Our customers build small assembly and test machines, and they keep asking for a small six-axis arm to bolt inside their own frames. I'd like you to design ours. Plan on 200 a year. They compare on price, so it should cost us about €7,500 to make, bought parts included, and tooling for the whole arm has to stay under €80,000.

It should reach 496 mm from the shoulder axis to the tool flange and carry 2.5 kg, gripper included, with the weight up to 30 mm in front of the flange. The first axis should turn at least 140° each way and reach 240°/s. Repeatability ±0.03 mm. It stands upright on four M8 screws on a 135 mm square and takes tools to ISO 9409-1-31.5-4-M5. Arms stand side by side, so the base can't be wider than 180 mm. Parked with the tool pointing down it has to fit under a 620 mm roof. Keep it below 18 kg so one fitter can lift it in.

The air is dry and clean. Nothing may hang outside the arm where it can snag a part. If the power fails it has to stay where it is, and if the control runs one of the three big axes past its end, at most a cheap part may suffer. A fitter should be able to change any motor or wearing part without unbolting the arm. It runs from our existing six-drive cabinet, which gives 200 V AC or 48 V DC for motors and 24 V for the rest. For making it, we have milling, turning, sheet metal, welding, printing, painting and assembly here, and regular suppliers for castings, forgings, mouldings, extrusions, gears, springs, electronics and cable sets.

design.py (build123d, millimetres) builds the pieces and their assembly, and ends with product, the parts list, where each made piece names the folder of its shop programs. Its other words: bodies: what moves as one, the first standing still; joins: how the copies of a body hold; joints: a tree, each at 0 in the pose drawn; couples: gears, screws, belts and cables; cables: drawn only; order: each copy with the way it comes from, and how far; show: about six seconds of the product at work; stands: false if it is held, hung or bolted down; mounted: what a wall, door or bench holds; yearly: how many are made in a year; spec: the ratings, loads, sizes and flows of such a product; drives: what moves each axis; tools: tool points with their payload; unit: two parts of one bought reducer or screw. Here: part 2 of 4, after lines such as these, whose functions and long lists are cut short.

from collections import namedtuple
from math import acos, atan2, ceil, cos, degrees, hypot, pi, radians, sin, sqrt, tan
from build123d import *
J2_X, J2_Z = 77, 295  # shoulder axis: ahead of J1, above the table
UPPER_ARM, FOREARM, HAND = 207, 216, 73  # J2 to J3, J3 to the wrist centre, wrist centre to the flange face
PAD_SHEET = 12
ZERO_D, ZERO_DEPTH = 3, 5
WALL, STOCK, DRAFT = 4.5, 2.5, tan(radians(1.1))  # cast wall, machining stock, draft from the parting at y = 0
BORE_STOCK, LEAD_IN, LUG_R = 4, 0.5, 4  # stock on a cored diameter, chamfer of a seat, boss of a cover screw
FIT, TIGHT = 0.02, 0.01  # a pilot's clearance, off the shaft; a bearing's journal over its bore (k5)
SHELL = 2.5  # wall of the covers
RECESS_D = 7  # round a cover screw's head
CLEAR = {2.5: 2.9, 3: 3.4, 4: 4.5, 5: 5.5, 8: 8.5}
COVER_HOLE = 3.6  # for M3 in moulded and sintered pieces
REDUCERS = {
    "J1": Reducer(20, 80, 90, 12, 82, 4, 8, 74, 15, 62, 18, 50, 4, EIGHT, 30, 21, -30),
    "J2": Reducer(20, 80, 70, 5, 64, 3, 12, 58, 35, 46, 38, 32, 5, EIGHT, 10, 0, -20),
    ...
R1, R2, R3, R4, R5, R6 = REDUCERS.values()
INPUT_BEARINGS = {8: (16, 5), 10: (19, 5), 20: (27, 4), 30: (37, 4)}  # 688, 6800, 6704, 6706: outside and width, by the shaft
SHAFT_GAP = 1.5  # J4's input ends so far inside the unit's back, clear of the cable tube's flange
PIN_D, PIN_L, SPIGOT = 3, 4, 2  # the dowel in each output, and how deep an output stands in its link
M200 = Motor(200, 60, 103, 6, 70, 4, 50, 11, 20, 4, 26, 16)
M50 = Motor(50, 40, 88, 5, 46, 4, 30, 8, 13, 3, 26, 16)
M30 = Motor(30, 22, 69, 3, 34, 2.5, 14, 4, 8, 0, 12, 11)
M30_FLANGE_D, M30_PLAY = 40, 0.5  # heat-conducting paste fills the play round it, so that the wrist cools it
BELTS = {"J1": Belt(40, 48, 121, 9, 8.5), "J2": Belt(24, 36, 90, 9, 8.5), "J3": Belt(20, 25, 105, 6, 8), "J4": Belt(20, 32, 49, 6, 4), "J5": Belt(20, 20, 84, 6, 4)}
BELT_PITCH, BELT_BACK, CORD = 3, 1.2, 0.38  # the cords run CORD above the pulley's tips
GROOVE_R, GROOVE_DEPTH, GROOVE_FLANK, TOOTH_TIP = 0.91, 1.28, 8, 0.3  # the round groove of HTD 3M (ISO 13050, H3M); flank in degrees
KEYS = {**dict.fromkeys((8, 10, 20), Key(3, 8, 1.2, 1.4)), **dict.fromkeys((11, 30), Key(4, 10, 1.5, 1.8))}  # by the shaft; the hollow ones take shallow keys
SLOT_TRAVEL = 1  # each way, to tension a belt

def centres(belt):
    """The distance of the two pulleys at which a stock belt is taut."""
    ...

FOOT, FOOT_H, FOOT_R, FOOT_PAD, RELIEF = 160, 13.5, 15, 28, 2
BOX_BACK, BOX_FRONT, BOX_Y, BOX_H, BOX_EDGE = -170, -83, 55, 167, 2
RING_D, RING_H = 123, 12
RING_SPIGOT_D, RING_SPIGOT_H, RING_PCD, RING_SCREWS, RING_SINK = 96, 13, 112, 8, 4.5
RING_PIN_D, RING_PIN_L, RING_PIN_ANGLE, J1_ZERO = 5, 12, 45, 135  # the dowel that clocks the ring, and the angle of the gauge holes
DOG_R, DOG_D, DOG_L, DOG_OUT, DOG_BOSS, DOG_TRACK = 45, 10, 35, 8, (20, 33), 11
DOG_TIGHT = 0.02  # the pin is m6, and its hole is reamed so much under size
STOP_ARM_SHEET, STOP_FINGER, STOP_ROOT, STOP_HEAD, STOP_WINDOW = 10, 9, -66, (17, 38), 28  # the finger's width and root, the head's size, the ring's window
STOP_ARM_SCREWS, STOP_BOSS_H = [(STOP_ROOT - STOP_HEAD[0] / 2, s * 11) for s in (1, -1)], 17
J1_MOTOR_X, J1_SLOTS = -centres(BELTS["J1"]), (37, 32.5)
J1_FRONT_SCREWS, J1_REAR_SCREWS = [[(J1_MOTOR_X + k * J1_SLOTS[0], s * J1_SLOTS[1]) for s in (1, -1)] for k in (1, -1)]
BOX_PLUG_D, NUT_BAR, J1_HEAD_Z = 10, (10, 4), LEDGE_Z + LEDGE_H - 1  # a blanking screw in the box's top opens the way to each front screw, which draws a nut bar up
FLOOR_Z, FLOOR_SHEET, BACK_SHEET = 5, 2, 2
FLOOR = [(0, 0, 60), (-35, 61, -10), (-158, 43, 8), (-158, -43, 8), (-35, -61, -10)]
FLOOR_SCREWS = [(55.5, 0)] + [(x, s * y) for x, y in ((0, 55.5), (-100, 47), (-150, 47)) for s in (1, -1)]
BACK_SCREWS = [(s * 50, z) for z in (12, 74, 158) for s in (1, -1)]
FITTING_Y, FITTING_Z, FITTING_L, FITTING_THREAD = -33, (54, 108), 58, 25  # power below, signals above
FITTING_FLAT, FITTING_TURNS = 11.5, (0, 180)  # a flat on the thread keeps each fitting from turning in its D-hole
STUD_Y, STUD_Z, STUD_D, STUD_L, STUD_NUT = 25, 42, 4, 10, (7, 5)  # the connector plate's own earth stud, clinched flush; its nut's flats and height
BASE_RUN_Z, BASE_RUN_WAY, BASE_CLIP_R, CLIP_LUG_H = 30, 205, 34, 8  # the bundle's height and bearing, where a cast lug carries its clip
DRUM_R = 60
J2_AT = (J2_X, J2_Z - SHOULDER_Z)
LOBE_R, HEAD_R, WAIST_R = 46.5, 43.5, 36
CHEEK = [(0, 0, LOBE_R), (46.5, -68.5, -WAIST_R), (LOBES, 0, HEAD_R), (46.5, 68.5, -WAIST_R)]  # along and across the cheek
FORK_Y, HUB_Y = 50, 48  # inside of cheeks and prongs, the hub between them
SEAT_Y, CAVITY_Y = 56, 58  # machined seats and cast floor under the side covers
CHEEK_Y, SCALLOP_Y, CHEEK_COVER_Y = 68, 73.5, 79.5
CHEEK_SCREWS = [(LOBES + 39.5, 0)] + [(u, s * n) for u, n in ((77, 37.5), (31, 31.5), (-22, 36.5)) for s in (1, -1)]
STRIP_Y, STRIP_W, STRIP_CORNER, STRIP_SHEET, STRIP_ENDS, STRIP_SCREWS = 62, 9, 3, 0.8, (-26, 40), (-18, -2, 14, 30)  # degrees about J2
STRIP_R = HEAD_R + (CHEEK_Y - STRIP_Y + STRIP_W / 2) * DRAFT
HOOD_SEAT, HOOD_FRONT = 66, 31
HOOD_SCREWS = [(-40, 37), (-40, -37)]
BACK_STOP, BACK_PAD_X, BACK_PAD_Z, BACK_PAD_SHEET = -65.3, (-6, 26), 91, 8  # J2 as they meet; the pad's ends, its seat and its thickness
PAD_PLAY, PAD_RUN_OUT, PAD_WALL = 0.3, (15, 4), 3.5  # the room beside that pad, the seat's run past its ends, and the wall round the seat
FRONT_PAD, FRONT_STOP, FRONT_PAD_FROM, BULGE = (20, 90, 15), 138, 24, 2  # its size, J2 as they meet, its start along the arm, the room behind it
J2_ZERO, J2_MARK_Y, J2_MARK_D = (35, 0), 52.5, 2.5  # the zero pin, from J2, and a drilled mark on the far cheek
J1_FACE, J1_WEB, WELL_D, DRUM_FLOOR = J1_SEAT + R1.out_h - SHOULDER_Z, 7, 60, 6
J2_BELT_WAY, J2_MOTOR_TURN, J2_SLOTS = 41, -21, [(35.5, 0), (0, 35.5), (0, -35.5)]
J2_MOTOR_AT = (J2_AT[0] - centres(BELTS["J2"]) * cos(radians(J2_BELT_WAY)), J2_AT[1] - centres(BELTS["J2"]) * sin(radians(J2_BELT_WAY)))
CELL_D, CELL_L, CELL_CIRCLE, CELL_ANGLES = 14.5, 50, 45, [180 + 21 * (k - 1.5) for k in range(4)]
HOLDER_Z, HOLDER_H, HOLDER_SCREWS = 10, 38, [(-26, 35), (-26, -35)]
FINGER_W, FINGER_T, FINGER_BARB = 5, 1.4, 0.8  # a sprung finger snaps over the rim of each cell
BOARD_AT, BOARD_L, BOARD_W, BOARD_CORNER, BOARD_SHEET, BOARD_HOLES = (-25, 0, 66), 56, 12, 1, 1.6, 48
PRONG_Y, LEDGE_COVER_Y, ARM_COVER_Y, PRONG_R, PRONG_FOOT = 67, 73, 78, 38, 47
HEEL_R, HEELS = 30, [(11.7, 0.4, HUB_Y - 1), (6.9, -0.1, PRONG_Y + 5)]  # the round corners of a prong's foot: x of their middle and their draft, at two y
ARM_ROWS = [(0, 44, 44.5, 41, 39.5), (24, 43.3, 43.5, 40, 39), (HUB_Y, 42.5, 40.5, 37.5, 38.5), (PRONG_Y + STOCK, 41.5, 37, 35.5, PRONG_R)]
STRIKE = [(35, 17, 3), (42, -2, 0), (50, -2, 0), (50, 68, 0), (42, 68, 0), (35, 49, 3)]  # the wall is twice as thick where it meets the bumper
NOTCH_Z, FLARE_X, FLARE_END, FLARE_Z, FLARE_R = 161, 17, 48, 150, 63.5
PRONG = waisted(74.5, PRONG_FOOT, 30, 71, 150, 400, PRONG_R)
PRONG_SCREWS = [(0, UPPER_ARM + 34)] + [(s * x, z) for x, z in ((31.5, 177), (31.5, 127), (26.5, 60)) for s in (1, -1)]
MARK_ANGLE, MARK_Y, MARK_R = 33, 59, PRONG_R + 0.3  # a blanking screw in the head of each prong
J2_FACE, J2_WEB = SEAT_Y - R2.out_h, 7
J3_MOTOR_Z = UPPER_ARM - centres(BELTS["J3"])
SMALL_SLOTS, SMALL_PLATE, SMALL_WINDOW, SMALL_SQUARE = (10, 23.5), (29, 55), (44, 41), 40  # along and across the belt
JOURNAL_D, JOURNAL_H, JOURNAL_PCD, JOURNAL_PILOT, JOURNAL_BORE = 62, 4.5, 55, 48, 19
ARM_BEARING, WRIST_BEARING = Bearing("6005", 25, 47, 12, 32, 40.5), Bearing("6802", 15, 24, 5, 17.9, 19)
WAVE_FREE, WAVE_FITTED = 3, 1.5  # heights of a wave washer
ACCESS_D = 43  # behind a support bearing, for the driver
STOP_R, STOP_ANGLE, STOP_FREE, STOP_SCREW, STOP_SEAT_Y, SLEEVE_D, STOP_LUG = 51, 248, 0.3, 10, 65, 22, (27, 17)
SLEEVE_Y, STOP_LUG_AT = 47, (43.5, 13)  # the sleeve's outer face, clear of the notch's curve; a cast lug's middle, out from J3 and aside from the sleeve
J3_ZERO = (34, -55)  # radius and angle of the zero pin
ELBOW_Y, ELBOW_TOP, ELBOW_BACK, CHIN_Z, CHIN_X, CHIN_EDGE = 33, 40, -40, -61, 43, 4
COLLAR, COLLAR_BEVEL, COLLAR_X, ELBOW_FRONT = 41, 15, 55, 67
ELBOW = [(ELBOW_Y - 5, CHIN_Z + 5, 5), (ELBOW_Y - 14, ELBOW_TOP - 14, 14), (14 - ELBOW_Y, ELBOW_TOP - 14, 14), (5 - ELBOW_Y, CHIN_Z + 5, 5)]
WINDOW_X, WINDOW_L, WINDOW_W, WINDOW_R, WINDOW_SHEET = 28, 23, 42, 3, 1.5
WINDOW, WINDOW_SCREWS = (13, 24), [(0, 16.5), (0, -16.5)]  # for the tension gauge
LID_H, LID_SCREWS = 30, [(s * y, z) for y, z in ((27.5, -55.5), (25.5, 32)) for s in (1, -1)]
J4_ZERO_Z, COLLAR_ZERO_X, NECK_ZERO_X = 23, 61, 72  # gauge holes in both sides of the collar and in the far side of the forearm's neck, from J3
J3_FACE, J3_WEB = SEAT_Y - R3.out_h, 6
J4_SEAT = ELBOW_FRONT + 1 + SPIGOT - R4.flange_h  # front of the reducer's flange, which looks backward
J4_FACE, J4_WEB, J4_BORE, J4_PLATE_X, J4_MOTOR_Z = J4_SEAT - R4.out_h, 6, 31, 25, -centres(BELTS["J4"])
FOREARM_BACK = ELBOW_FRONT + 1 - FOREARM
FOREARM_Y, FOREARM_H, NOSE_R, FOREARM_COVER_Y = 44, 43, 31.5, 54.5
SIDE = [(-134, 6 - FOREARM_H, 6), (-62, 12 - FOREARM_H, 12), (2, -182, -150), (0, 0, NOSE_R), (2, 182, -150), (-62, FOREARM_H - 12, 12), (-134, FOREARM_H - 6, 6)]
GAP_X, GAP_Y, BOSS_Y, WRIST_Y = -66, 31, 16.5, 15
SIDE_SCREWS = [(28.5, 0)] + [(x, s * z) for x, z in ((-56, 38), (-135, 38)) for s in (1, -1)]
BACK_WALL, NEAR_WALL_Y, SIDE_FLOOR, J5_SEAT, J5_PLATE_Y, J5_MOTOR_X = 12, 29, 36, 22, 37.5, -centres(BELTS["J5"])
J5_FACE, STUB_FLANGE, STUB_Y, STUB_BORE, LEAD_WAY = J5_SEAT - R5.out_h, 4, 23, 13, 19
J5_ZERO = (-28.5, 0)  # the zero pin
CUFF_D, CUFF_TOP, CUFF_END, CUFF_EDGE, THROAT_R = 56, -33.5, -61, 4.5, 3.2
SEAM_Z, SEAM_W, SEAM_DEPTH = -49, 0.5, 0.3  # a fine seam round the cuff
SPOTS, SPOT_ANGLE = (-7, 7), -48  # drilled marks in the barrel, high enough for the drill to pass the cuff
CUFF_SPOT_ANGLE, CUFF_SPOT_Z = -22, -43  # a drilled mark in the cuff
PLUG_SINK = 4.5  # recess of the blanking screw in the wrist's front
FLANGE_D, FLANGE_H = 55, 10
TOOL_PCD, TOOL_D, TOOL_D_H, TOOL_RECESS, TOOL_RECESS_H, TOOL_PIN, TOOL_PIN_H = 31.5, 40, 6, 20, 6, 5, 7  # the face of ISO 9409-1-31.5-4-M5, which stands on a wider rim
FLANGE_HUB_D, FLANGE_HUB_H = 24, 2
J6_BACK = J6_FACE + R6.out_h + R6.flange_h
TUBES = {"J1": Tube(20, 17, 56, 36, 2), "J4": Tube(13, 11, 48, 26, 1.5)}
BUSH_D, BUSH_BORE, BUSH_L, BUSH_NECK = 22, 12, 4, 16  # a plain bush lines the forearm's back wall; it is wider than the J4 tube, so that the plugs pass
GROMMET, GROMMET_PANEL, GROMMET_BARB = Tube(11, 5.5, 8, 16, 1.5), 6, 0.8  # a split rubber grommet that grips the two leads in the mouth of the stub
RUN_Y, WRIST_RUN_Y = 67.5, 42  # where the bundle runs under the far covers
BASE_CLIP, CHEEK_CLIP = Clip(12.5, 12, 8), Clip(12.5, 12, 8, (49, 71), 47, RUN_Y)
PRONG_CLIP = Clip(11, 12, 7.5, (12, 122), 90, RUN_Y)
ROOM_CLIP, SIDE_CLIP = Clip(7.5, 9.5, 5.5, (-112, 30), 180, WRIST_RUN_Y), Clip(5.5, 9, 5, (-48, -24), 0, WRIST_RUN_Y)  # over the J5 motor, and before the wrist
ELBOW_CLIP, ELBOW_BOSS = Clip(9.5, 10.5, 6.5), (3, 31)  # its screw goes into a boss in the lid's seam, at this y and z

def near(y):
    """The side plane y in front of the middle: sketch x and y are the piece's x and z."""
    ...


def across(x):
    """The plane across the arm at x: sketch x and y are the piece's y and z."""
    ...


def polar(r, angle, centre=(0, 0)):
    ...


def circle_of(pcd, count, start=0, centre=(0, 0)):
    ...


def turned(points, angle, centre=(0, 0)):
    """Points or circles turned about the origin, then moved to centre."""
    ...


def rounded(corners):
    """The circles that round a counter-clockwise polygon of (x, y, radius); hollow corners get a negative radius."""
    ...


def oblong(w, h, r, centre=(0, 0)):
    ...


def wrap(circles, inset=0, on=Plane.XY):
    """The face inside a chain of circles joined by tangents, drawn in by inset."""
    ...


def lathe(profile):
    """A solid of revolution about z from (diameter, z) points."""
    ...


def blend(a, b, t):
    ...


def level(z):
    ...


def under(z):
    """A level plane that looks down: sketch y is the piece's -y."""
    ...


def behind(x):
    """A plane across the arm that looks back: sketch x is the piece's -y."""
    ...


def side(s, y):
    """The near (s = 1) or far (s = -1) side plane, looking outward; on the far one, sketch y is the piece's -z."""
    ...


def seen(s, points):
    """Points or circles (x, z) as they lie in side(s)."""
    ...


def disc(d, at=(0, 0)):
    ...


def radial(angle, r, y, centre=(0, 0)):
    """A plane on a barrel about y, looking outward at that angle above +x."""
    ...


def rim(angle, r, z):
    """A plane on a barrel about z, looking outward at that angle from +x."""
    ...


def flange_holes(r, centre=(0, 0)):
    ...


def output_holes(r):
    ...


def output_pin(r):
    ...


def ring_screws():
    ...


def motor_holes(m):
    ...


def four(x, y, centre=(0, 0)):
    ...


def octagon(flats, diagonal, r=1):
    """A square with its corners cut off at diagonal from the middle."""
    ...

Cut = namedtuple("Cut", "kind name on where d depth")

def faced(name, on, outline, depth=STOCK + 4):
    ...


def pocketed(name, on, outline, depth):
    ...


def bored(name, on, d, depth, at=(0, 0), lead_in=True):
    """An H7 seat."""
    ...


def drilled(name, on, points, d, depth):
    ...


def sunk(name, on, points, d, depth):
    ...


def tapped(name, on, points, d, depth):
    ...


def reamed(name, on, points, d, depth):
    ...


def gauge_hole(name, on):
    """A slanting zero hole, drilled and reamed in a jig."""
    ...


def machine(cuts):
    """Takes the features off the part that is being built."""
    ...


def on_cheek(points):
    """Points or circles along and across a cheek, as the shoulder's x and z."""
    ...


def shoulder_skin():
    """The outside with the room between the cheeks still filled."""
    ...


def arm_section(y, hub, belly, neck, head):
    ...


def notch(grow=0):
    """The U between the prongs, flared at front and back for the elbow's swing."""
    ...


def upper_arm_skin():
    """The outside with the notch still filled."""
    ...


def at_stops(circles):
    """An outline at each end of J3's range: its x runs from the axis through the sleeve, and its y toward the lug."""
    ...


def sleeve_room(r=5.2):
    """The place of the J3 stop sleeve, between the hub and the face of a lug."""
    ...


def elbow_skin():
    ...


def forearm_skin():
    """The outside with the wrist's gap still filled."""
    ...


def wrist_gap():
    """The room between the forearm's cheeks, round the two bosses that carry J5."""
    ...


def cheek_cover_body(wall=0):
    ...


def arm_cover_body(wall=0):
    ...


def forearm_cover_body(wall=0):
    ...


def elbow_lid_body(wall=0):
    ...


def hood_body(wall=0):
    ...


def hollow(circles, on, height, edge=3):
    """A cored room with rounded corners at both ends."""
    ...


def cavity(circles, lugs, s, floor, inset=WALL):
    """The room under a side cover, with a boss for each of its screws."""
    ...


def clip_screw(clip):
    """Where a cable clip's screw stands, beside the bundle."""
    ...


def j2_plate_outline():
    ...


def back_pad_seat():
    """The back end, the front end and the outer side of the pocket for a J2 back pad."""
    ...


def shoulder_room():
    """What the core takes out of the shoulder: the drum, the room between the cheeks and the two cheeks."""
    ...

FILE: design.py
def support_side(on, at, start):
    """The seat of a journal in a far cheek or prong."""
    return [
        pocketed("seat of the journal", on, disc(JOURNAL_D + 1, at), 16),
        bored("pilot of the journal", on, JOURNAL_PILOT, SEAT_Y - FORK_Y + 1, at),
        tapped("journal screws", on, circle_of(JOURNAL_PCD, 4, start, at), 3, SEAT_Y - FORK_Y + 1),
    ]


def drive_side(r, on, at):
    """The seat of a reducer in a near cheek or prong."""
    return [
        pocketed("seat of the reducer", on, disc(r.flange_d + 1, at), 16),
        bored("pilot of the reducer", on, r.pilot_d, SEAT_Y - FORK_Y + 1, at),
        tapped("reducer screws", on, flange_holes(r, at), r.screw, SEAT_Y - FORK_Y + 1),
    ]


def clip_seat(clip, depth=5.8):
    on, (loop, screw) = side(-1, clip.y - clip.lift), seen(-1, [clip_screw(clip), clip.at])
    return [pocketed("seat of the cable clip", on, disc(12, screw) + disc(12, loop), 4), tapped("clip screw", on, [screw], 3, depth)]


def shoulder_cuts():
    tube, web = TUBES["J1"], level(J1_FACE + J1_WEB)
    cuts = [
        faced("end of the spigot", under(J1_FACE - SPIGOT), disc(R1.pilot_d + 6)),
        Cut("boss", "underside and spigot", under(0), disc(2 * DRUM_R + 4), R1.pilot_d - 2, SPIGOT - J1_FACE + 1),
        bored("seat of the J1 output", under(J1_FACE - SPIGOT), R1.out_d, SPIGOT),
        pocketed("seat of the cable tube", under(J1_FACE + tube.flange_h), disc(tube.flange_d + 0.2), tube.flange_h + 1),
        drilled("J1 output screws", under(J1_FACE), output_holes(R1), CLEAR[R1.out_screw], J1_WEB + 1),
        reamed("J1 dowel", under(J1_FACE), output_pin(R1), PIN_D, PIN_L + 0.5),
        reamed("J1 stop pin", under(0), [(DOG_R, 0)], DOG_D - DOG_TIGHT, DOG_L - DOG_OUT),
        gauge_hole("J1 gauge hole", rim(J1_ZERO, DRUM_R, DRUM_FLOOR / 2 + 0.5)),
        pocketed("seat of the hood", level(HOOD_SEAT), oblong(62, 2 * FORK_Y - 1.2, 8.5, (-43, 0)), 4),
        pocketed("floor of the well", web, disc(WELL_D), 8),
        *[pocketed("foot of the battery holder", level(HOLDER_Z), disc(13, at), 3) for at in HOLDER_SCREWS],
        tapped("hood screws", level(HOOD_SEAT), HOOD_SCREWS, 3, 6.5),
        tapped("battery holder screws", level(HOLDER_Z), HOLDER_SCREWS, 3, 6),
    ]
    back, front, outer = back_pad_seat()
    for s in (1, -1):
        cuts += [
            faced("seam of the cover", side(s, CHEEK_Y), seen(s, [(x, z, r + 2) for x, z, r in on_cheek(CHEEK[::2])])),
            pocketed("seat of the J2 pad", level(BACK_PAD_Z), oblong(front - back, 14, 5.2, ((front + back) / 2, s * (outer - 7))), J2_AT[1] + 5 - BACK_PAD_Z),
            tapped("cover screws", side(s, CHEEK_Y), seen(s, on_cheek(CHEEK_SCREWS)), 3, 6.5),
            *[tapped("strip screw", radial(a, HEAD_R + 0.2, -s * STRIP_Y, J2_AT), [(0, 0)], 2.5, 5.8) for a in STRIP_SCREWS],
        ]
    plate = turned([(x, y, r + SLOT_TRAVEL) for x, y, r in j2_plate_outline()], J2_MOTOR_TURN, J2_MOTOR_AT)
    return cuts + [
        *drive_side(R2, near(SEAT_Y), J2_AT),
        pocketed("seat of the J2 motor plate", near(SEAT_Y), plate, 16),
        *[pocketed(f"window of the J2 motor's {name}", near(y), turned(octagon(M200.frame + 3, diagonal, 5.2), J2_MOTOR_TURN, J2_MOTOR_AT), CHEEK_Y - y + 1) for name, diagonal, y in (("flange", 40.5, FORK_Y - 0.8), ("body", 33, FORK_Y - 14))],
        tapped("J2 motor plate screws", near(SEAT_Y), turned(J2_SLOTS, J2_MOTOR_TURN, J2_MOTOR_AT), 3, SEAT_Y - FORK_Y + 1),
        *support_side(side(-1, SEAT_Y), *seen(-1, [J2_AT]), 0),
        *clip_seat(CHEEK_CLIP),
        reamed("J2 zero pin", side(-1, CAVITY_Y), seen(-1, [polar(*J2_ZERO, J2_AT)]), ZERO_D, CAVITY_Y - FORK_Y + 1),
        Cut("dimple", "J2 mark", radial(J2_ZERO[1], HEAD_R + 0.3, J2_MARK_Y, J2_AT), [(0, 0)], J2_MARK_D, 1),
    ]


def make_shoulder():
    with BuildPart() as part:
        add(shoulder_skin())
        add(shoulder_room(), mode=Mode.SUBTRACT)
        machine(shoulder_cuts())
    return part.part


# ================================================================ upper arm
def hub_cores(r, face):
    """The cored rooms of a hub: the reducer's well on the near side, the way to its screws on the far side."""
    with BuildPart() as part:
        extrude(wrap(disc(r.pilot_d + 2.5), on=near(face + SPIGOT + 2)), HUB_Y - face)
        extrude(wrap(disc(r.out_pcd - 14), on=near(0)), face + 6)
        extrude(wrap(disc(ACCESS_D), on=side(-1, -1)), HUB_Y + 5)
    return part.part


def hub_cuts(r, face, web):
    return [
        pocketed("floor of the reducer's well", near(face + SPIGOT), disc(r.pilot_d + 2), HUB_Y - face),
        bored("seat of the output", near(face + SPIGOT), r.out_d, SPIGOT),
        drilled("output screws", near(face), output_holes(r), CLEAR[r.out_screw], web + 1),
        reamed("output dowel", near(face), output_pin(r), PIN_D, web + 1),
        bored("seat of the support bearing", side(-1, HUB_Y), ARM_BEARING.outside, ARM_BEARING.width + WAVE_FITTED),
        pocketed("seat of the screw heads", side(-1, web - face), disc(r.out_pcd + 2 * r.out_screw + 0.5), 4),
    ]


def small_plate_outline(travel=0, play=0, r=4):
    """The motor's square with an ear on each side; the belt runs along x."""
    square, ear = (SMALL_SQUARE / 2 + travel + play, SMALL_SQUARE / 2 + play), (SMALL_PLATE[0] / 2 + travel + play, SMALL_PLATE[1] / 2 + play)
    half = [(*square, r), (*ear, r), (-ear[0], ear[1], r), (-square[0], square[1], r)]
    return rounded(half + turned(half, 180))


def small_plate_seat(along, at):
    """The outline milled for a small motor plate whose belt runs at that angle."""
    return turned(small_plate_outline(SLOT_TRAVEL, 0.5, 5.2), along, at)


def small_window(along, at, stock=0):
    """The opening for a small motor whose belt runs at that angle."""
    return turned(oblong(SMALL_WINDOW[0] - stock, SMALL_WINDOW[1] - stock, 5.2), along, at)


def stop_place():
    return polar(STOP_R, STOP_ANGLE, (0, UPPER_ARM))


def upper_arm_room():
    """What the core takes out of the upper arm: the body, the notch and the two prongs."""
    with BuildPart() as part:
        with BuildPart():
            with BuildPart():
                loft([arm_section(y, *(v - WALL for v in row)) for y, *row in ARM_ROWS])
                mirror(about=Plane.XZ)
            waist = [(HUB_Y - WALL, -50, 0), (HUB_Y - WALL, PRONG_FOOT + 22, 3), (FORK_Y, PRONG_FOOT + 28, 3), (FORK_Y, NOTCH_Z - 31, 2)]
            extrude(wrap(rounded(waist + [(-y, z, r) for y, z, r in waist[::-1]]), on=across(0)), 50, both=True, mode=Mode.INTERSECT)
            add(notch(WALL), mode=Mode.SUBTRACT)
            extrude(wrap([(0, 0, R2.pilot_d / 2 + 6), (-30, -40, 20), (30, -40, 20)], on=near(J2_FACE - J2_WEB - 2)), HUB_Y, mode=Mode.SUBTRACT)
            extrude(wrap(disc(ARM_BEARING.outside + 10), on=side(-1, HUB_Y - ARM_BEARING.width - 4)), 30, mode=Mode.SUBTRACT)
            extrude(wrap(rounded(STRIKE), on=near(0)), FORK_Y, both=True, mode=Mode.SUBTRACT)
        add(notch())
        add(hub_cores(R2, J2_FACE))
        for s, bore in ((1, R3.pilot_d), (-1, JOURNAL_PILOT)):
            add(cavity(PRONG, PRONG_SCREWS, s, CAVITY_Y))
            extrude(wrap(seen(s, disc(bore - BORE_STOCK, (0, UPPER_ARM))), on=side(s, FORK_Y - 1)), 12)
        extrude(wrap(small_window(90, (0, J3_MOTOR_Z), BORE_STOCK), on=near(FORK_Y - 10)), 19.5)
        extrude(wrap(seen(-1, oblong(46, 56, 11, (0, PRONG_FOOT + 33))), on=side(-1, FORK_Y - 10)), 19.5)
        extrude(wrap(seen(-1, disc(10, clip_screw(PRONG_CLIP))), on=side(-1, FORK_Y + 5)), RUN_Y - PRONG_CLIP.lift - 3 - FORK_Y, mode=Mode.SUBTRACT)
        x, z = stop_place()
        boss = [(u, z, STOP_SCREW + 1) for u in (x, x - WALL)]  # it runs into the prong's wall
        extrude(wrap(seen(-1, boss), on=side(-1, CAVITY_Y - 1)), STOP_SEAT_Y - CAVITY_Y + 2.5, dir=(0, 1, 0), mode=Mode.SUBTRACT)
    return part.part


def upper_arm_cuts():
    cuts = hub_cuts(R2, J2_FACE, J2_WEB)
    for s in (1, -1):
        cuts[:0] = [
            faced("seam of the cover", side(s, PRONG_Y), seen(s, oblong(2 * PRONG_R + 6, UPPER_ARM - 2, 1, (0, (UPPER_ARM + PRONG_R + PRONG_FOOT) / 2)))),
            tapped("cover screws", side(s, PRONG_Y), seen(s, PRONG_SCREWS), 3, 6.5),
            tapped("blanking screw", radial(MARK_ANGLE, MARK_R, -s * MARK_Y, (0, UPPER_ARM)), [(0, 0)], 2.5, 5.8),
        ]
    return cuts + [
        *drive_side(R3, near(SEAT_Y), (0, UPPER_ARM)),
        pocketed("seat of the J3 motor plate", near(SEAT_Y), small_plate_seat(90, (0, J3_MOTOR_Z)), 16),
        pocketed("window of the J3 motor", near(FORK_Y - 10), small_window(90, (0, J3_MOTOR_Z)), CAVITY_Y - FORK_Y + 11),
        tapped("J3 motor plate screws", near(SEAT_Y), turned(four(*SMALL_SLOTS), 90, (0, J3_MOTOR_Z)), 3, SEAT_Y - FORK_Y + 3),
        *support_side(side(-1, SEAT_Y), (0, -UPPER_ARM), 45),
        *clip_seat(PRONG_CLIP),
        pocketed("seat of the J3 stop screw", side(-1, STOP_SEAT_Y), seen(-1, oblong(2 * STOP_SCREW + 3, 2 * STOP_SCREW + 8, 5.2, stop_place())), 3),
        tapped("J3 stop screw", side(-1, STOP_SEAT_Y), seen(-1, [stop_place()]), STOP_SCREW, STOP_SEAT_Y - FORK_Y + 3.1),
        reamed("J2 zero pin", side(-1, HUB_Y), seen(-1, [polar(*J2_ZERO)]), ZERO_D, WALL + 1),
        reamed("J3 zero pin", side(-1, CAVITY_Y), seen(-1, [polar(*J3_ZERO, (0, UPPER_ARM))]), ZERO_D, CAVITY_Y - FORK_Y + 1),
    ]


def make_upper_arm():
    with BuildPart() as part:
        add(upper_arm_skin())
        add(upper_arm_room(), mode=Mode.SUBTRACT)
        machine(upper_arm_cuts())
    return part.part


# ================================================================ elbow
def elbow_room():
    """What the core takes out of the elbow: the motor's room, the J4 well and the J3 hub."""
    back, web = ELBOW_BACK - 8, J4_FACE - J4_WEB - 2
    with BuildPart() as part:
        with BuildPart():
            add(hollow([(y - 2.5 * y / abs(y), z + 2.5, 3) if z < 0 else (y, z, r - WALL) for y, z, r in ELBOW], across(back - 3), web - back + 3, 2))
            extrude(wrap([(*ELBOW_BOSS, LUG_R + 0.5), (ELBOW_BOSS[0], ELBOW_TOP, LUG_R + 2)], on=across(back - 4)), 24, dir=(1, 0, 0), mode=Mode.SUBTRACT)
            for y, z in LID_SCREWS:
                extrude(wrap([(y, z, LUG_R), (y * 1.1, z * 1.05, LUG_R)], on=across(back - 4)), 26, mode=Mode.SUBTRACT)
            for s in (1, -1):
                extrude(wrap(oblong(20, SMALL_PLATE[0], 2, (s * (SMALL_SLOTS[1] + 6), J4_MOTOR_Z)), on=across(J4_PLATE_X - 2)), 20, mode=Mode.SUBTRACT)
        add(hub_cores(R3, J3_FACE))
        steps = [(J4_BORE, web - 1), (J4_BORE, J4_FACE + SPIGOT + 2), (R4.pilot_d + 2, J4_FACE + SPIGOT + 2), (R4.pilot_d + 2, J4_SEAT - 2.5), (R4.flange_d + 2, J4_SEAT - 2.5), (R4.flange_d + 2, ELBOW_FRONT + 8)]
        with Locations(across(0).location):
            add(lathe([(0, web - 1), *[(d - BORE_STOCK, x) for d, x in steps], (0, ELBOW_FRONT + 8)]))
    return part.part


def elbow_cuts():
    chin = under(CHIN_Z + WINDOW_SHEET)
    return hub_cuts(R3, J3_FACE, J3_WEB) + [
        faced("front of the collar", across(ELBOW_FRONT), oblong(2 * COLLAR + 4, 2 * COLLAR + 4, 1)),
        pocketed("room for the reducer's flange", across(J4_SEAT - 4.5), disc(R4.flange_d + 2), ELBOW_FRONT - J4_SEAT + 5.5),
        pocketed("well of the reducer", across(J4_FACE + SPIGOT), disc(R4.pilot_d + 2), J4_SEAT - J4_FACE - 5),
        bored("seat of the J4 hub", across(J4_FACE + SPIGOT), R4.out_d, SPIGOT),
        pocketed("way of the pulley", across(J4_FACE - J4_WEB - 3), disc(J4_BORE), J4_WEB + 4),
        drilled("J4 hub screws", across(J4_FACE), output_holes(R4), CLEAR[R4.out_screw], J4_WEB + 1),
        reamed("J4 dowel", across(J4_FACE), output_pin(R4), PIN_D, J4_WEB + 1),
        faced("seam of the lid", behind(ELBOW_BACK), oblong(2 * ELBOW_Y + 12, ELBOW_TOP - CHIN_Z + 6, 1, (0, (ELBOW_TOP + CHIN_Z) / 2))),
        tapped("lid screws", behind(ELBOW_BACK), LID_SCREWS, 3, 6.5),
        pocketed("seat of the J4 motor plate", behind(J4_PLATE_X), oblong(SMALL_PLATE[1] + 1.5, SMALL_PLATE[0] + 6, 5.2, (0, J4_MOTOR_Z)), 3),
        pocketed("seat of the J4 screw heads and room for the motor's shaft", behind(J4_FACE - J4_WEB), disc(R4.out_pcd + 7) + disc(24, (0, J4_MOTOR_Z)), 3),
        tapped("clip screw", behind(ELBOW_BACK), [(-ELBOW_BOSS[0], ELBOW_BOSS[1])], 3, 5.8),
        *[pocketed("face of a J3 stop lug", side(-1, SLEEVE_Y - PAD_SHEET - 1), seen(-1, face), PAD_SHEET + 3) for face in at_stops(sleeve_room())],
        reamed("J3 zero pin", side(-1, HUB_Y), seen(-1, [polar(*J3_ZERO)]), ZERO_D, ZERO_DEPTH),
        *[reamed("J4 gauge hole", side(s, COLLAR), seen(s, [(COLLAR_ZERO_X, J4_ZERO_Z)]), ZERO_D, ZERO_DEPTH) for s in (1, -1)],
        tapped("J4 motor plate screws", behind(J4_PLATE_X), turned(four(*SMALL_SLOTS), 90, (0, J4_MOTOR_Z)), 3, 6),
        pocketed("seat of the window cover", chin, oblong(WINDOW_L + 0.8, WINDOW_W + 0.8, WINDOW_R + 0.2, (WINDOW_X, 0)), 3),
        pocketed("belt window", chin.offset(WINDOW_SHEET - WALL - 0.8), oblong(*WINDOW, WINDOW_R + 0.2, (WINDOW_X, 0)), WALL + 1),
        tapped("window cover screws", chin, turned(WINDOW_SCREWS, 0, (WINDOW_X, 0)), 2.5, WALL - WINDOW_SHEET + 1),
    ]


def make_elbow():
    with BuildPart() as part:
        add(elbow_skin())
        add(elbow_room(), mode=Mode.SUBTRACT)
        machine(elbow_cuts())
    return part.part


# ================================================================ forearm
def forearm_room():
    """What the core takes out of the forearm: the motor's room, the wrist's gap and the two cheeks."""
    back, front = FOREARM_BACK + BACK_WALL, GAP_X - WALL
    inside = [(back + 3, z + (1.5 if z < 0 else -1.5), WALL + 3) if x < -100 else (x, z, r) for x, z, r in SIDE]
    with BuildPart() as part:
        add(hollow(oblong(front - back - 1, 2 * (FOREARM_H - WALL) - 1, 10, ((front + back + 1) / 2, 0)), side(-1, -NEAR_WALL_Y), NEAR_WALL_Y + SIDE_FLOOR + 7))
        add(wrist_gap())
        for s in (1, -1):
            add(cavity(inside, SIDE_SCREWS, s, SIDE_FLOOR))
            with Locations(side(s, 0).location):
                add(lathe([(0, BOSS_Y - 1), *[(d - BORE_STOCK, y) for d, y in ((R5.pilot_d, BOSS_Y - 1), (R5.pilot_d, J5_SEAT + 2), (R5.flange_d, J5_SEAT + 2), (R5.flange_d, SIDE_FLOOR + 3))], (0, SIDE_FLOOR + 3)]))
        extrude(wrap(turned(small_plate_outline(SLOT_TRAVEL), 0, (J5_MOTOR_X, 0)), on=near(SIDE_FLOOR - 1)), J5_PLATE_Y - SIDE_FLOOR + 3, mode=Mode.SUBTRACT)
        extrude(wrap(small_window(0, (J5_MOTOR_X, 0), BORE_STOCK), on=near(NEAR_WALL_Y - 3)), J5_PLATE_Y - NEAR_WALL_Y + 7)
        lug, seat = [(*clip_screw(ROOM_CLIP), LUG_R), (ROOM_CLIP.at[0], FOREARM_H, LUG_R + 2)], ROOM_CLIP.y - ROOM_CLIP.lift
        extrude(wrap(seen(-1, lug), on=side(-1, seat - CLIP_LUG_H)), CLIP_LUG_H + 2, dir=(0, 1, 0), mode=Mode.SUBTRACT)
        extrude(wrap(disc(BUSH_D - BORE_STOCK), on=across(FOREARM_BACK - 8)), BACK_WALL + 12)
        extrude(wrap(seen(-1, disc(10, clip_screw(SIDE_CLIP))), on=side(-1, SIDE_FLOOR - 1)), 3.5, mode=Mode.SUBTRACT)
    return part.part


def forearm_cuts():
    tube, seat = TUBES["J4"], behind(FOREARM_BACK + SPIGOT)
    cuts = [
        faced("back of the neck", behind(FOREARM_BACK), oblong(2 * COLLAR + 4, 2 * COLLAR + 4, 1)),
        bored("seat of the J4 reducer", behind(FOREARM_BACK), R4.flange_d, SPIGOT),
        pocketed("seat of the cable tube", seat.offset(-tube.flange_h), disc(tube.flange_d + 0.2), tube.flange_h + 1),
        pocketed("seat of the cable bush", seat.offset(-tube.flange_h - BUSH_L), disc(BUSH_D), BUSH_L + 1),
        tapped("J4 reducer screws", seat, flange_holes(R4), R4.screw, 6.8),
    ]
    for s in (1, -1):
        cuts += [
            faced("seam of the cover", side(s, FOREARM_Y), oblong(182, 2 * FOREARM_H + 4, 1, (-54, 0))),
            tapped("cover screws", side(s, FOREARM_Y), SIDE_SCREWS, 3, 6.5),
            tapped("J5 screws", side(s, J5_SEAT), flange_holes(R5), R5.screw, J5_SEAT - BOSS_Y + 1),
        ]
    return cuts + [
        pocketed("seat of the J5 reducer", near(J5_SEAT), disc(R5.flange_d + 0.4), FOREARM_Y - J5_SEAT + 1),
        bored("pilot of the J5 reducer", near(J5_SEAT), R5.pilot_d, J5_SEAT - BOSS_Y + 1),
        pocketed("seat of the J5 motor plate", near(J5_PLATE_Y), small_plate_seat(0, (J5_MOTOR_X, 0)), 4),
        pocketed("window of the J5 motor", near(NEAR_WALL_Y - 1), small_window(0, (J5_MOTOR_X, 0)), J5_PLATE_Y - NEAR_WALL_Y + 2),
        tapped("J5 motor plate screws", near(J5_PLATE_Y), four(*SMALL_SLOTS, (J5_MOTOR_X, 0)), 3, 6),
        pocketed("mouth of the side support's seat", side(-1, J5_SEAT + 8), disc(R5.flange_d + 0.4), FOREARM_Y - J5_SEAT - 7),
        bored("seat of the side support", side(-1, J5_SEAT + 8), R5.flange_d, 8, lead_in=False),
        pocketed("way of the stub", side(-1, BOSS_Y - 1), disc(R5.pilot_d), J5_SEAT - BOSS_Y + 2),
        *clip_seat(ROOM_CLIP),
        *clip_seat(SIDE_CLIP, SIDE_CLIP.y - SIDE_CLIP.lift - GAP_Y + 1.2),
        reamed("J4 gauge hole", side(-1, COLLAR), seen(-1, [(NECK_ZERO_X - FOREARM, J4_ZERO_Z)]), ZERO_D, ZERO_DEPTH),
        reamed("J5 zero pin", side(-1, SIDE_FLOOR), [J5_ZERO], ZERO_D, SIDE_FLOOR - BOSS_Y + 0.5),
    ]

def make_forearm():
    with BuildPart() as part:
        add(forearm_skin())
        add(forearm_room(), mode=Mode.SUBTRACT)
        machine(forearm_cuts())
    return part.part


# ================================================================ covers
Cover = namedtuple("Cover", "body outline screws height")
COVERS = {
    "Cheek cover": Cover(cheek_cover_body, CHEEK, CHEEK_SCREWS, CHEEK_COVER_Y - CHEEK_Y),
    "Arm cover": Cover(arm_cover_body, PRONG, PRONG_SCREWS, ARM_COVER_Y - PRONG_Y),
    "Forearm cover": Cover(forearm_cover_body, SIDE, SIDE_SCREWS, FOREARM_COVER_Y - FOREARM_Y),
    "Elbow lid": Cover(elbow_lid_body, ELBOW, LID_SCREWS, LID_H),
    "Hood": Cover(hood_body, disc(2 * DRUM_R), HOOD_SCREWS, 30),
}


def cover_solids(cover):
    """The outside, with a recess open to the edge round each screw; and the room inside, with the screw holes."""
    edge = wrap(cover.outline).outer_wire()
    ways = [(Vector(at), (edge.closest_points(Vector(at))[0] - Vector(at)).normalized()) for at in cover.screws]
    recesses = [[(at.X, at.Y, RECESS_D / 2), (*tuple(at + way * 8)[:2], RECESS_D / 2 + 1.2)] for at, way in ways]
    with BuildPart(mode=Mode.PRIVATE) as outside:
        add(cover.body())
        for recess in recesses:
            loft([wrap(recess, (SHELL - z) * DRAFT, level(z)) for z in (SHELL, cover.height + 2)], ruled=True, mode=Mode.SUBTRACT)
    with BuildPart(mode=Mode.PRIVATE) as room:
        add(cover.body(SHELL))
        for recess in recesses:
            loft([wrap(recess, -2 - z * DRAFT, level(z)) for z in (-3, cover.height + 2)], ruled=True, mode=Mode.SUBTRACT)
        with Locations([(*at, -1) for at in cover.screws]):
            Cylinder(COVER_HOLE / 2, SHELL + 1, align=(Align.CENTER, Align.CENTER, Align.MIN))
    return outside.part, room.part


def make_cover(name):
    outside, room = cover_solids(COVERS[name])
    with BuildPart() as part:
        add(outside)
        add(room, mode=Mode.SUBTRACT)
    return part.part


def make_hood():  # over the J2 motor and the encoder batteries
    with BuildPart() as part:
        add(make_cover("Hood"))
        split(bisect_by=across(HOOD_FRONT), keep=Keep.BOTTOM)
        with BuildPart(mode=Mode.SUBTRACT):  # the side walls end behind the motor
            extrude(wrap(rounded([(-20.5, -2, 0), (50, -2, 0), (50, 0.3, 0), (4, 20.5, 6), (-10, 20, 5), (-19, 11, 3)]), on=near(0)), FORK_Y + 1, both=True)
    return part.part


def make_window_cover():
    with BuildPart() as part:
        extrude(wrap(oblong(WINDOW_L, WINDOW_W, WINDOW_R)), WINDOW_SHEET)
        with Locations(WINDOW_SCREWS):
            Cylinder(CLEAR[2.5] / 2, 4 * WINDOW_SHEET, mode=Mode.SUBTRACT)
    return part.part


def make_cheek_strip():
    """Lies round J2, which is its z axis."""
    r = STRIP_R
    with BuildPart() as part:
        with BuildSketch(Plane.XZ.rotated((0, 0, STRIP_ENDS[0]))):
            with Locations((r + STRIP_SHEET / 2, 0)):
                Rectangle(STRIP_SHEET, STRIP_W)
        revolve(axis=Axis.Z, revolution_arc=STRIP_ENDS[1] - STRIP_ENDS[0])
        fillet(part.edges().filter_by(lambda e: abs(e.length - STRIP_SHEET) < 1e-3), STRIP_CORNER)
        with Locations([Rot(0, 0, a) * Pos(r, 0, 0) * Rot(0, 90, 0) for a in STRIP_SCREWS]):
            Cylinder(CLEAR[2.5] / 2, 4, mode=Mode.SUBTRACT)
    return part.part


# ================================================================ wrist
def throat():
    """The centre of the fillet between the wrist's barrel and its cuff."""
    z = CUFF_TOP + THROAT_R
    return sqrt((NOSE_R + THROAT_R) ** 2 - z**2), z


def wrist_bores():
    """From the cuff's end inward: the seat of the J6 reducer, the room of the motor's flange and that of the motor."""
    flange_end, motor_end = J6_BACK + M30.flange_h + 3.3, J6_BACK + M30.length + M30_PLAY
    steps = [(M30_FLANGE_D + 1, J6_BACK), (M30_FLANGE_D + 1, flange_end), (M30.frame + M30_PLAY, flange_end), (M30.frame + M30_PLAY, motor_end)]
    return [*chamfered(R6.flange_d, CUFF_END, -1, False), (R6.flange_d, J6_BACK), *steps]


def wrist_cuts():
    front = radial(0, NOSE_R, 0)
    return [
        *[bored("seat of the J5 output" if s > 0 else "seat of the stub", side(s, WRIST_Y), R5.out_d, WRIST_Y - J5_FACE) for s in (1, -1)],
        drilled("J5 output screws", near(J5_FACE), output_holes(R5), CLEAR[R5.out_screw], 2 * J5_FACE + 0.5),
        reamed("J5 dowel", near(J5_FACE), output_pin(R5), PIN_D, PIN_L + 0.5),
        pocketed("way of the J6 plugs", side(-1, J5_FACE - 7), disc(LEAD_WAY), 7.5),
        reamed("J5 zero pin", side(-1, WRIST_Y), [J5_ZERO], ZERO_D, ZERO_DEPTH),
        tapped("J6 reducer screws", under(J6_BACK), flange_holes(R6), R6.screw, 5.7),
        sunk("recess of the blanking screw", front, [(0, 0)], 8, PLUG_SINK),
        tapped("blanking screw", front.offset(-PLUG_SINK), [(0, 0)], 4, NOSE_R - PLUG_SINK - M30.frame / 2 + 1.5),
        Cut("dimple", "marks in the barrel", radial(SPOT_ANGLE, NOSE_R, 0), [(y, 0) for y in SPOTS], 3, 2.5),
        Cut("dimple", "mark in the cuff", rim(CUFF_SPOT_ANGLE, CUFF_D / 2, CUFF_SPOT_Z), [(0, 0)], 3.5, 0.5),
    ]


def make_wrist():
    x, z = throat()
    meet = (x * NOSE_R / (NOSE_R + THROAT_R), z * NOSE_R / (NOSE_R + THROAT_R))
    with BuildPart() as part:
        with Locations((0, 0, CUFF_END)):
            Cylinder(CUFF_D / 2, CUFF_TOP - CUFF_END, align=(Align.CENTER, Align.CENTER, Align.MIN))
        fillet(part.edges().group_by(Axis.Z)[-1], CUFF_EDGE)
        chamfer(part.edges().group_by(Axis.Z)[0], LEAD_IN)
        with BuildSketch(near(0)):
            with BuildLine():
                ThreePointArc(meet, (0, NOSE_R), (-meet[0], meet[1]))
                fillets = RadiusArc(meet, (x, CUFF_TOP), -THROAT_R)
                mirror(fillets, Plane.YZ)
                Polyline((x, CUFF_TOP), (x, CUFF_TOP - 1), (-x, CUFF_TOP - 1), (-x, CUFF_TOP))
            make_face()
        extrude(amount=WRIST_Y, both=True)
        bores = wrist_bores()
        add(lathe([(0, CUFF_END), *bores, (0, bores[-1][1])]), mode=Mode.SUBTRACT)
        add(lathe([(d, SEAM_Z + z) for d, z in four(SEAM_DEPTH * 2, SEAM_W / 2, (CUFF_D, 0))]), mode=Mode.SUBTRACT)
        machine(wrist_cuts())
    return part.part


# ================================================================ turned pieces: (diameter, z) outside from the first end to the second, and inside likewise
def chamfered(d, z, way, outside=True):
    """The two points of a lead-in at the end z of diameter d; way is +1 at the upper end."""
    points = [(d, z - way * LEAD_IN), (d + (-2 if outside else 2) * LEAD_IN, z)]
    return points[::way]


def plain(d, z0, z1, outside=True):
    return chamfered(d, z0, -1, outside) + chamfered(d, z1, 1, outside)


Turned = namedtuple("Turned", "outside inside cuts")


def ring_shape():
    """Origin on the pedestal's top."""
    outside = [*chamfered(RING_SPIGOT_D - FIT, -RING_SPIGOT_H, -1), (RING_SPIGOT_D - FIT, 0), *plain(RING_D, 0, RING_H)]
    screws = ring_screws()
    return Turned(outside, plain(R1.pilot_d, -RING_SPIGOT_H, RING_H, False), [
        pocketed("window of the stop arm", level(-0.5), oblong(30, STOP_WINDOW, 3.2, (DOG_TRACK / 2 - DOG_R - 15, 0)), RING_H + 1),
        sunk("counterbores", level(RING_H), screws, 8, RING_SINK),
        drilled("ring screws", level(RING_H - RING_SINK), screws, CLEAR[4], RING_H - RING_SINK + 0.5),
        tapped("reducer screws", under(-RING_SPIGOT_H), flange_holes(R1), R1.screw, 9.5),
        reamed("dowel", under(0), [polar(RING_PCD / 2, -RING_PIN_ANGLE)], RING_PIN_D, RING_PIN_L / 2 + 0.5),
        gauge_hole("gauge hole", rim(J1_ZERO, RING_D / 2, RING_H / 2)),
    ])


def journal_shape():
    """Origin on its seat, z outward."""
    b, shoulder = ARM_BEARING, HUB_Y - SEAT_Y
    outside = [*chamfered(b.bore + TIGHT, shoulder - b.width, -1), (b.bore + TIGHT, shoulder), (b.ring - 2, shoulder), (b.ring - 2, FORK_Y - SEAT_Y),
               *chamfered(JOURNAL_PILOT - FIT, FORK_Y - SEAT_Y, -1), (JOURNAL_PILOT - FIT, 0), (JOURNAL_D, 0), *chamfered(JOURNAL_D, JOURNAL_H, 1)]
    inside = [*chamfered(JOURNAL_BORE, shoulder - b.width, -1, False), (JOURNAL_BORE, -4), (JOURNAL_BORE + 5, 1), (JOURNAL_BORE + 17, JOURNAL_H)]
    return Turned(outside, inside, [drilled("flange screws", level(JOURNAL_H), circle_of(JOURNAL_PCD, 4), CLEAR[3], JOURNAL_H + 0.5)])


def stub_shape():
    """Origin on the wrist, z outward."""
    b, shoulder = WRIST_BEARING, STUB_Y - J5_FACE
    lip = shoulder + b.width - GROMMET_PANEL
    inside = [*chamfered(STUB_BORE, 0, -1, False), (STUB_BORE, lip), (GROMMET.outside, lip), *chamfered(GROMMET.outside, shoulder + b.width, 1, False)]
    outside = [*plain(R5.out_d - FIT, 0, STUB_FLANGE), (b.ring - 0.4, STUB_FLANGE), (b.ring - 0.4, shoulder), (b.bore + TIGHT, shoulder), *chamfered(b.bore + TIGHT, shoulder + b.width, 1)]
    return Turned(outside, inside, [drilled("through screws", level(STUB_FLANGE), output_holes(R5), CLEAR[R5.out_screw], STUB_FLANGE + 0.5)])


def side_support_shape():
    """Origin on its seat, z outward."""
    b, lip = WRIST_BEARING, STUB_Y + WRIST_BEARING.width + WAVE_FITTED - J5_SEAT
    inside = [*chamfered(b.outside, 0, -1, False), (b.outside, lip), (b.washer_bore, lip), *chamfered(b.washer_bore, R5.flange_h, 1, False)]
    return Turned(plain(R5.flange_d - FIT, 0, R5.flange_h), inside, [drilled("flange screws", level(R5.flange_h), flange_holes(R5), CLEAR[R5.screw], R5.flange_h + 0.5)])


def tube_shape(t):
    """Origin under its flange."""
    outside = [(t.outside - 0.4, -t.length), (t.outside, 0.6 - t.length), (t.outside, 0), (t.flange_d, 0), (t.flange_d, t.flange_h)]
    return Turned(outside, [(t.bore + 0.4, -t.length), (t.bore, 0.6 - t.length), (t.bore, t.flange_h - 1.2), (t.bore + 2.4, t.flange_h)], [])


def flange_shape():
    """Origin on the tool's face, z toward the wrist."""
    top, face = FLANGE_H + FLANGE_HUB_H, under(0)
    outside = [*chamfered(TOOL_D - FIT, 0, -1), (TOOL_D - FIT, TOOL_D_H), *plain(FLANGE_D, TOOL_D_H, FLANGE_H), (FLANGE_HUB_D - FIT, FLANGE_H), *chamfered(FLANGE_HUB_D - FIT, top, 1)]
    inside = [*chamfered(TOOL_RECESS, 0, -1, False), (TOOL_RECESS, TOOL_RECESS_H), (5, TOOL_RECESS_H), (5, top)]
    return Turned(outside, inside, [
        tapped("tool screws", face, circle_of(TOOL_PCD, 4, 45), 5, FLANGE_H + 1.6),
        reamed("tool dowel", face, [(TOOL_PCD / 2, 0)], TOOL_PIN, TOOL_PIN_H),
        sunk("counterbores", under(TOOL_RECESS_H), output_holes(R6), 6, 3),
        drilled("J6 output screws", under(TOOL_RECESS_H + 3), output_holes(R6), CLEAR[R6.out_screw], top - TOOL_RECESS_H - 2.5),
        reamed("J6 dowel", level(FLANGE_H), output_pin(R6), PIN_D, PIN_L),
    ])


def turned_piece(shape):
    with BuildPart() as part:
        add(lathe(shape.outside + shape.inside[::-1]))
        machine(shape.cuts)
    return part.part


def make_ring():
    with BuildPart() as part:
        add(turned_piece(ring_shape()))
        with BuildSketch(level(RING_H)):  # the track of the stop pin
            Circle(DOG_R + DOG_TRACK / 2)
            Circle(DOG_R - DOG_TRACK / 2, mode=Mode.SUBTRACT)
        extrude(amount=-DOG_OUT, mode=Mode.SUBTRACT)
    return part.part


def make_journal():
    return turned_piece(journal_shape())


def make_stub():
    return turned_piece(stub_shape())


def make_side_support():
    return turned_piece(side_support_shape())


def make_tube(joint):
    return turned_piece(tube_shape(TUBES[joint]))


def make_tool_flange():
    return turned_piece(flange_shape())


# ================================================================ stops
def stop_arm_outline():
    """A finger on a cross head; origin on J1."""
    (length, width), tip = STOP_HEAD, DOG_TRACK / 2 - DOG_R - 1
    half = [(tip, STOP_FINGER / 2, 1), (STOP_ROOT, STOP_FINGER / 2, 3), (STOP_ROOT, width / 2, 5), (STOP_ROOT - length, width / 2, 7)]
    return rounded(half + [(x, -y, r) for x, y, r in half[::-1]])


def back_pad_outline(r=1):
    """A flat sole, and a hollow top that fits the prong's heel; origin in its seat, on J1."""
    x, lift, _ = blend(HEELS[:1], HEELS[1:], (FORK_Y + PAD_PLAY - HEELS[0][2]) / (HEELS[1][2] - HEELS[0][2]))[0]
    heel = turned([(-x, PRONG_FOOT + HEEL_R - lift, -HEEL_R)], -BACK_STOP, (J2_X, J2_AT[1] - BACK_PAD_Z))[0]
    back, front = [(u, heel[1] - sqrt((HEEL_R + r + 0.1) ** 2 - (u - heel[0]) ** 2), r) for u in (BACK_PAD_X[0] + r, BACK_PAD_X[1] - r)]
    return [(back[0], r, r), (front[0], r, r), front, heel, back]


def pads():
    return {
        "J2 back pad": Plate(BACK_PAD_SHEET, back_pad_outline(), [], []),
        "J2 front pad": Plate(FRONT_PAD[2], oblong(*FRONT_PAD[:2], 3), [], []),
        "J3 stop sleeve": Plate(PAD_SHEET, disc(SLEEVE_D), [disc(STOP_SCREW - 0.4)], []),
    }


# ================================================================ pulleys and belts
def tip_d(teeth):
    return teeth * BELT_PITCH / pi - 2 * CORD


def pulley_shape(teeth, bore, belt):
    """Origin in its middle. A key on +x carries the torque; a set screw, sunk below a groove's floor on +y, keeps the pulley from sliding."""
    half = belt.width / 2 + 1
    grub = tapped("set screw", rim(90, tip_d(teeth) / 2, 0), [(0, 0)], 3, (tip_d(teeth) - bore) / 2 + 1.2)
    return Turned([(tip_d(teeth), -half), (tip_d(teeth), half)], plain(bore, -half, half, False), [grub])


def pulley_section(teeth):
    """The section of HTD 3M pulley bar."""
    groove = wrap([(GROOVE_R - GROOVE_DEPTH, 0, GROOVE_R), (GROOVE_R - GROOVE_DEPTH + 1, 0, GROOVE_R + sin(radians(GROOVE_FLANK)))])
    r = tip_d(teeth) / 2
    with BuildSketch(mode=Mode.PRIVATE) as section:
        Circle(r)
        with PolarLocations(r, teeth):
            add(groove, mode=Mode.SUBTRACT)
        fillet([v for v in section.vertices() if hypot(v.X, v.Y) > r - 0.01], TOOTH_TIP)
    return section.sketch.face().rotate(Axis.Z, 90)


def toothed(teeth, bore, belt):
    shape, key = pulley_shape(teeth, bore, belt), KEYS[bore]
    half = shape.outside[1][1]
    with BuildPart() as part:
        extrude(pulley_section(teeth), half, both=True)
        add(lathe([(0, -half), *shape.inside, (0, half)]), mode=Mode.SUBTRACT)
        Box(bore / 2 + key.way, key.width, 3 * half, align=(Align.MIN, Align.CENTER, Align.CENTER), mode=Mode.SUBTRACT)
        machine(shape.cuts)
    return part.part


def make_reducer_pulley(joint):
    return toothed(BELTS[joint].large, REDUCERS[joint].shaft_d, BELTS[joint])


def make_motor_pulley(motor, belt):
    flange, half = tip_d(belt.small) + 2.4, belt.width / 2 + 1
    with BuildPart() as part:
        add(toothed(belt.small, motor.shaft_d, belt))
        add(lathe([(flange - 6, half - 0.8), (flange, half - 0.8), (flange, half), (flange - 6, half)]))
        add(lathe([(flange - 6, 0.8 - half), (flange, 0.8 - half), (flange, -half), (flange - 6, -half)]))
    return part.part


def make_belt(joint):
    """Origin on the motor's axis, x toward the reducer; the teeth lie in the pulleys' grooves and are left out"""
    belt = BELTS[joint]
    wheels = [(0, 0, tip_d(belt.small) / 2), (centres(belt), 0, tip_d(belt.large) / 2)]
    with BuildPart() as part:
        extrude(wrap(wheels, -BELT_BACK), belt.width / 2, both=True)
        extrude(wrap(wheels, -0.01), belt.width / 2, both=True, mode=Mode.SUBTRACT)
    return part.part


# ================================================================ sheet pieces: outline, openings and tapped holes
Plate = namedtuple("Plate", "thickness outline openings cuts")


def slots(points, screw, way=0):
    return [[(*polar(k * SLOT_TRAVEL, way, at), CLEAR[screw] / 2) for k in (-1, 1)] for at in points]


def motor_plate(motor, outline, openings):
    top = level(motor.plate_h)
    return Plate(motor.plate_h, outline, [disc(motor.pilot_d + 0.4), *openings], [tapped("motor screws", top, motor_holes(motor), motor.screw, motor.plate_h + 1.5)])


def d_hole(at, turn):
    """The hole of a fitting, with its flat toward +x before it is turned."""
    r, x = FITTING_THREAD / 2 + 0.2, FITTING_FLAT + 0.2 - 0.5
    y = sqrt((r - 0.48) ** 2 - x**2)
    return turned([(0, 0, r), (x, -y, 0.5), (x, y, 0.5)], turn, at)


def plates():
    back = oblong(2 * BOX_Y, BOX_H - RELIEF, BOX_EDGE, (0, (BOX_H + RELIEF) / 2))
    return {
        "J1 motor plate": motor_plate(M200, oblong(2 * J1_SLOTS[0] + 14, 2 * J1_SLOTS[1] + 10, 4), slots(four(*J1_SLOTS), 4)),
        "J2 motor plate": motor_plate(M200, j2_plate_outline(), slots(J2_SLOTS, 3, J2_BELT_WAY - J2_MOTOR_TURN)),
        "Small motor plate": motor_plate(M50, small_plate_outline(), slots(four(*SMALL_SLOTS), 3)),
        "Bottom plate": Plate(FLOOR_SHEET, FLOOR, [disc(CLEAR[3], at) for at in FLOOR_SCREWS], []),
        "Connector plate": Plate(BACK_SHEET, back, [disc(CLEAR[3], at) for at in BACK_SCREWS] + [d_hole((-FITTING_Y, z), turn) for z, turn in zip(FITTING_Z, FITTING_TURNS)] + [disc(STUD_D, (-STUD_Y, STUD_Z))], []),
        "J1 nut bar": Plate(NUT_BAR[1], oblong(NUT_BAR[0], 2 * J1_SLOTS[1] + NUT_BAR[0], 2), [], [tapped("plate screws", level(NUT_BAR[1]), [(0, y) for _, y in J1_FRONT_SCREWS], 4, NUT_BAR[1] + 1.5)]),
        "J1 stop arm": Plate(STOP_ARM_SHEET, stop_arm_outline(), [], [drilled("screws", level(STOP_ARM_SHEET), STOP_ARM_SCREWS, CLEAR[8], STOP_ARM_SHEET + 0.5)]),
        **pads(),
    }


def make_plate(name):
    plate = plates()[name]
    with BuildPart() as part:
        extrude(wrap(plate.outline), plate.thickness, dir=(0, 0, 1))
        for opening in plate.openings:
            extrude(wrap(opening), plate.thickness, dir=(0, 0, 1), mode=Mode.SUBTRACT)
        machine(plate.cuts)
    return part.part


# ================================================================ encoder batteries
def cell_places():
    return [polar(CELL_CIRCLE, a) for a in CELL_ANGLES]


def board_holes():
    return [(BOARD_AT[0], s * BOARD_HOLES / 2) for s in (1, -1)]


def make_battery_holder():
    """Origin on J1, on its two feet."""
    posts = BOARD_AT[2] - HOLDER_Z
    with BuildPart() as part:
        with BuildSketch():
            with Locations(cell_places()):
                Circle(CELL_D / 2 + 1.7)
        extrude(amount=HOLDER_H)
        for (x, y), cell in zip(HOLDER_SCREWS, cell_places()[::3]):
            extrude(wrap([(x, y, 5), (*cell, 7)]), 3, dir=(0, 0, 1))
        for (x, y), cell in zip(board_holes(), cell_places()[::3]):
            loft([wrap(disc(5, (cell[0] + 8, y)), on=level(HOLDER_H - 12)), wrap(disc(7, (x - 3, y)), on=level(HOLDER_H + 4)), wrap(disc(7, (x, y)), on=level(posts - 8)), wrap(disc(7, (x, y)), on=level(posts))], ruled=True)
        with Locations([(*at, 2) for at in cell_places()]):
            Cylinder(CELL_D / 2 + 0.3, posts, align=(Align.CENTER, Align.CENTER, Align.MIN), mode=Mode.SUBTRACT)
        for angle in CELL_ANGLES:
            face, top = CELL_CIRCLE - CELL_D / 2, 2 + CELL_L
            with BuildSketch(Plane.XZ.rotated((0, 0, angle))):
                Polygon((face - FINGER_T - 0.3, HOLDER_H - 6), (face - 0.3, HOLDER_H - 6), (face, HOLDER_H), (face, top), (face + FINGER_BARB, top), (face + FINGER_BARB, top + 0.5),
                        (face - 0.6, top + 3), (face - FINGER_T, top + 3), (face - FINGER_T, HOLDER_H), align=None)
            extrude(amount=FINGER_W / 2, both=True)
        with Locations([(*at, 3) for at in HOLDER_SCREWS]):
            Hole(COVER_HOLE / 2, 4)
        with Locations([(*at, posts) for at in board_holes()]):
            Hole(1.1, 9)
    return part.part


def make_battery_board():
    with BuildPart() as part:
        extrude(wrap(oblong(BOARD_W, BOARD_L, BOARD_CORNER)), BOARD_SHEET)
        with Locations([(0, y) for _, y in board_holes()]):
            Cylinder(1.6, 10, mode=Mode.SUBTRACT)
    return part.part


def make_cell():
    return lathe([(0, 0), (CELL_D, 0), (CELL_D, CELL_L - 0.2), (CELL_D - 0.4, CELL_L), (0, CELL_L)])


# ================================================================ bought: strain wave units
def inner_sizes(r):
    """Pitch diameter; z of the back, of the teeth's two ends, of the cup's floor and of the output hub; the rollers' z and half diagonal."""
    back, small = -r.flange_h, r.size == 11
    start, hub = back + (SHAFT_GAP + INPUT_BEARINGS[r.shaft_d][1] + 0.5 if r is R4 else 2.5), r.out_h - (11 if small else 12)
    return r.size * 2.54, back, start, start + (4.5 if small else 7), hub + 3 * (r.size < 17), hub, hub + (1.6 if small else 3.5), 1.1 if small else 2.4


def input_seats(r):
    """z of the back of each input bearing: one behind the teeth, one in the output hub."""
    _, _, start, _, floor, *_ = inner_sizes(r)
    width = INPUT_BEARINGS[r.shaft_d][1]
    return start - 0.5 - width, r.out_h - width if r is R4 else floor


def rod(d, z0, z1, bore=0):
    return lathe([(bore, z0), (d, z0), (d, z1), (bore, z1)])


def make_input_bearing(r):
    outside, width = INPUT_BEARINGS[r.shaft_d]
    return rod(outside, 0, width, r.shaft_d + 0.04)


def shaft_key(d, end):
    """The key near the end of a shaft, on +x."""
    key = KEYS[d]
    with BuildPart(mode=Mode.PRIVATE) as part:
        with BuildSketch(across(d / 2 - 1)):
            with Locations((0, end - (1 + key.length / 2) * end / abs(end))):
                SlotOverall(key.length, key.width - FIT, rotation=90)
        extrude(amount=1 + key.proud)
    return part.part


def rollers(r, grow=0):
    *_, z, half = inner_sizes(r)
    return lathe([(r.out_d - 2 * (half + grow), z), (r.out_d, z - half - grow), (r.out_d + 2 * (half + grow), z), (r.out_d, z + half + grow)])


def make_crossed_rollers(r):
    return rollers(r)


def make_lip_seal(r):
    outside = min(r.out_d + 5, r.pilot_d - 1.4)
    return lathe([(r.out_d + 0.02, r.pilot_h - 1.5), (outside, r.pilot_h - 1.5), (outside, r.pilot_h), (r.out_d + 1, r.pilot_h)])
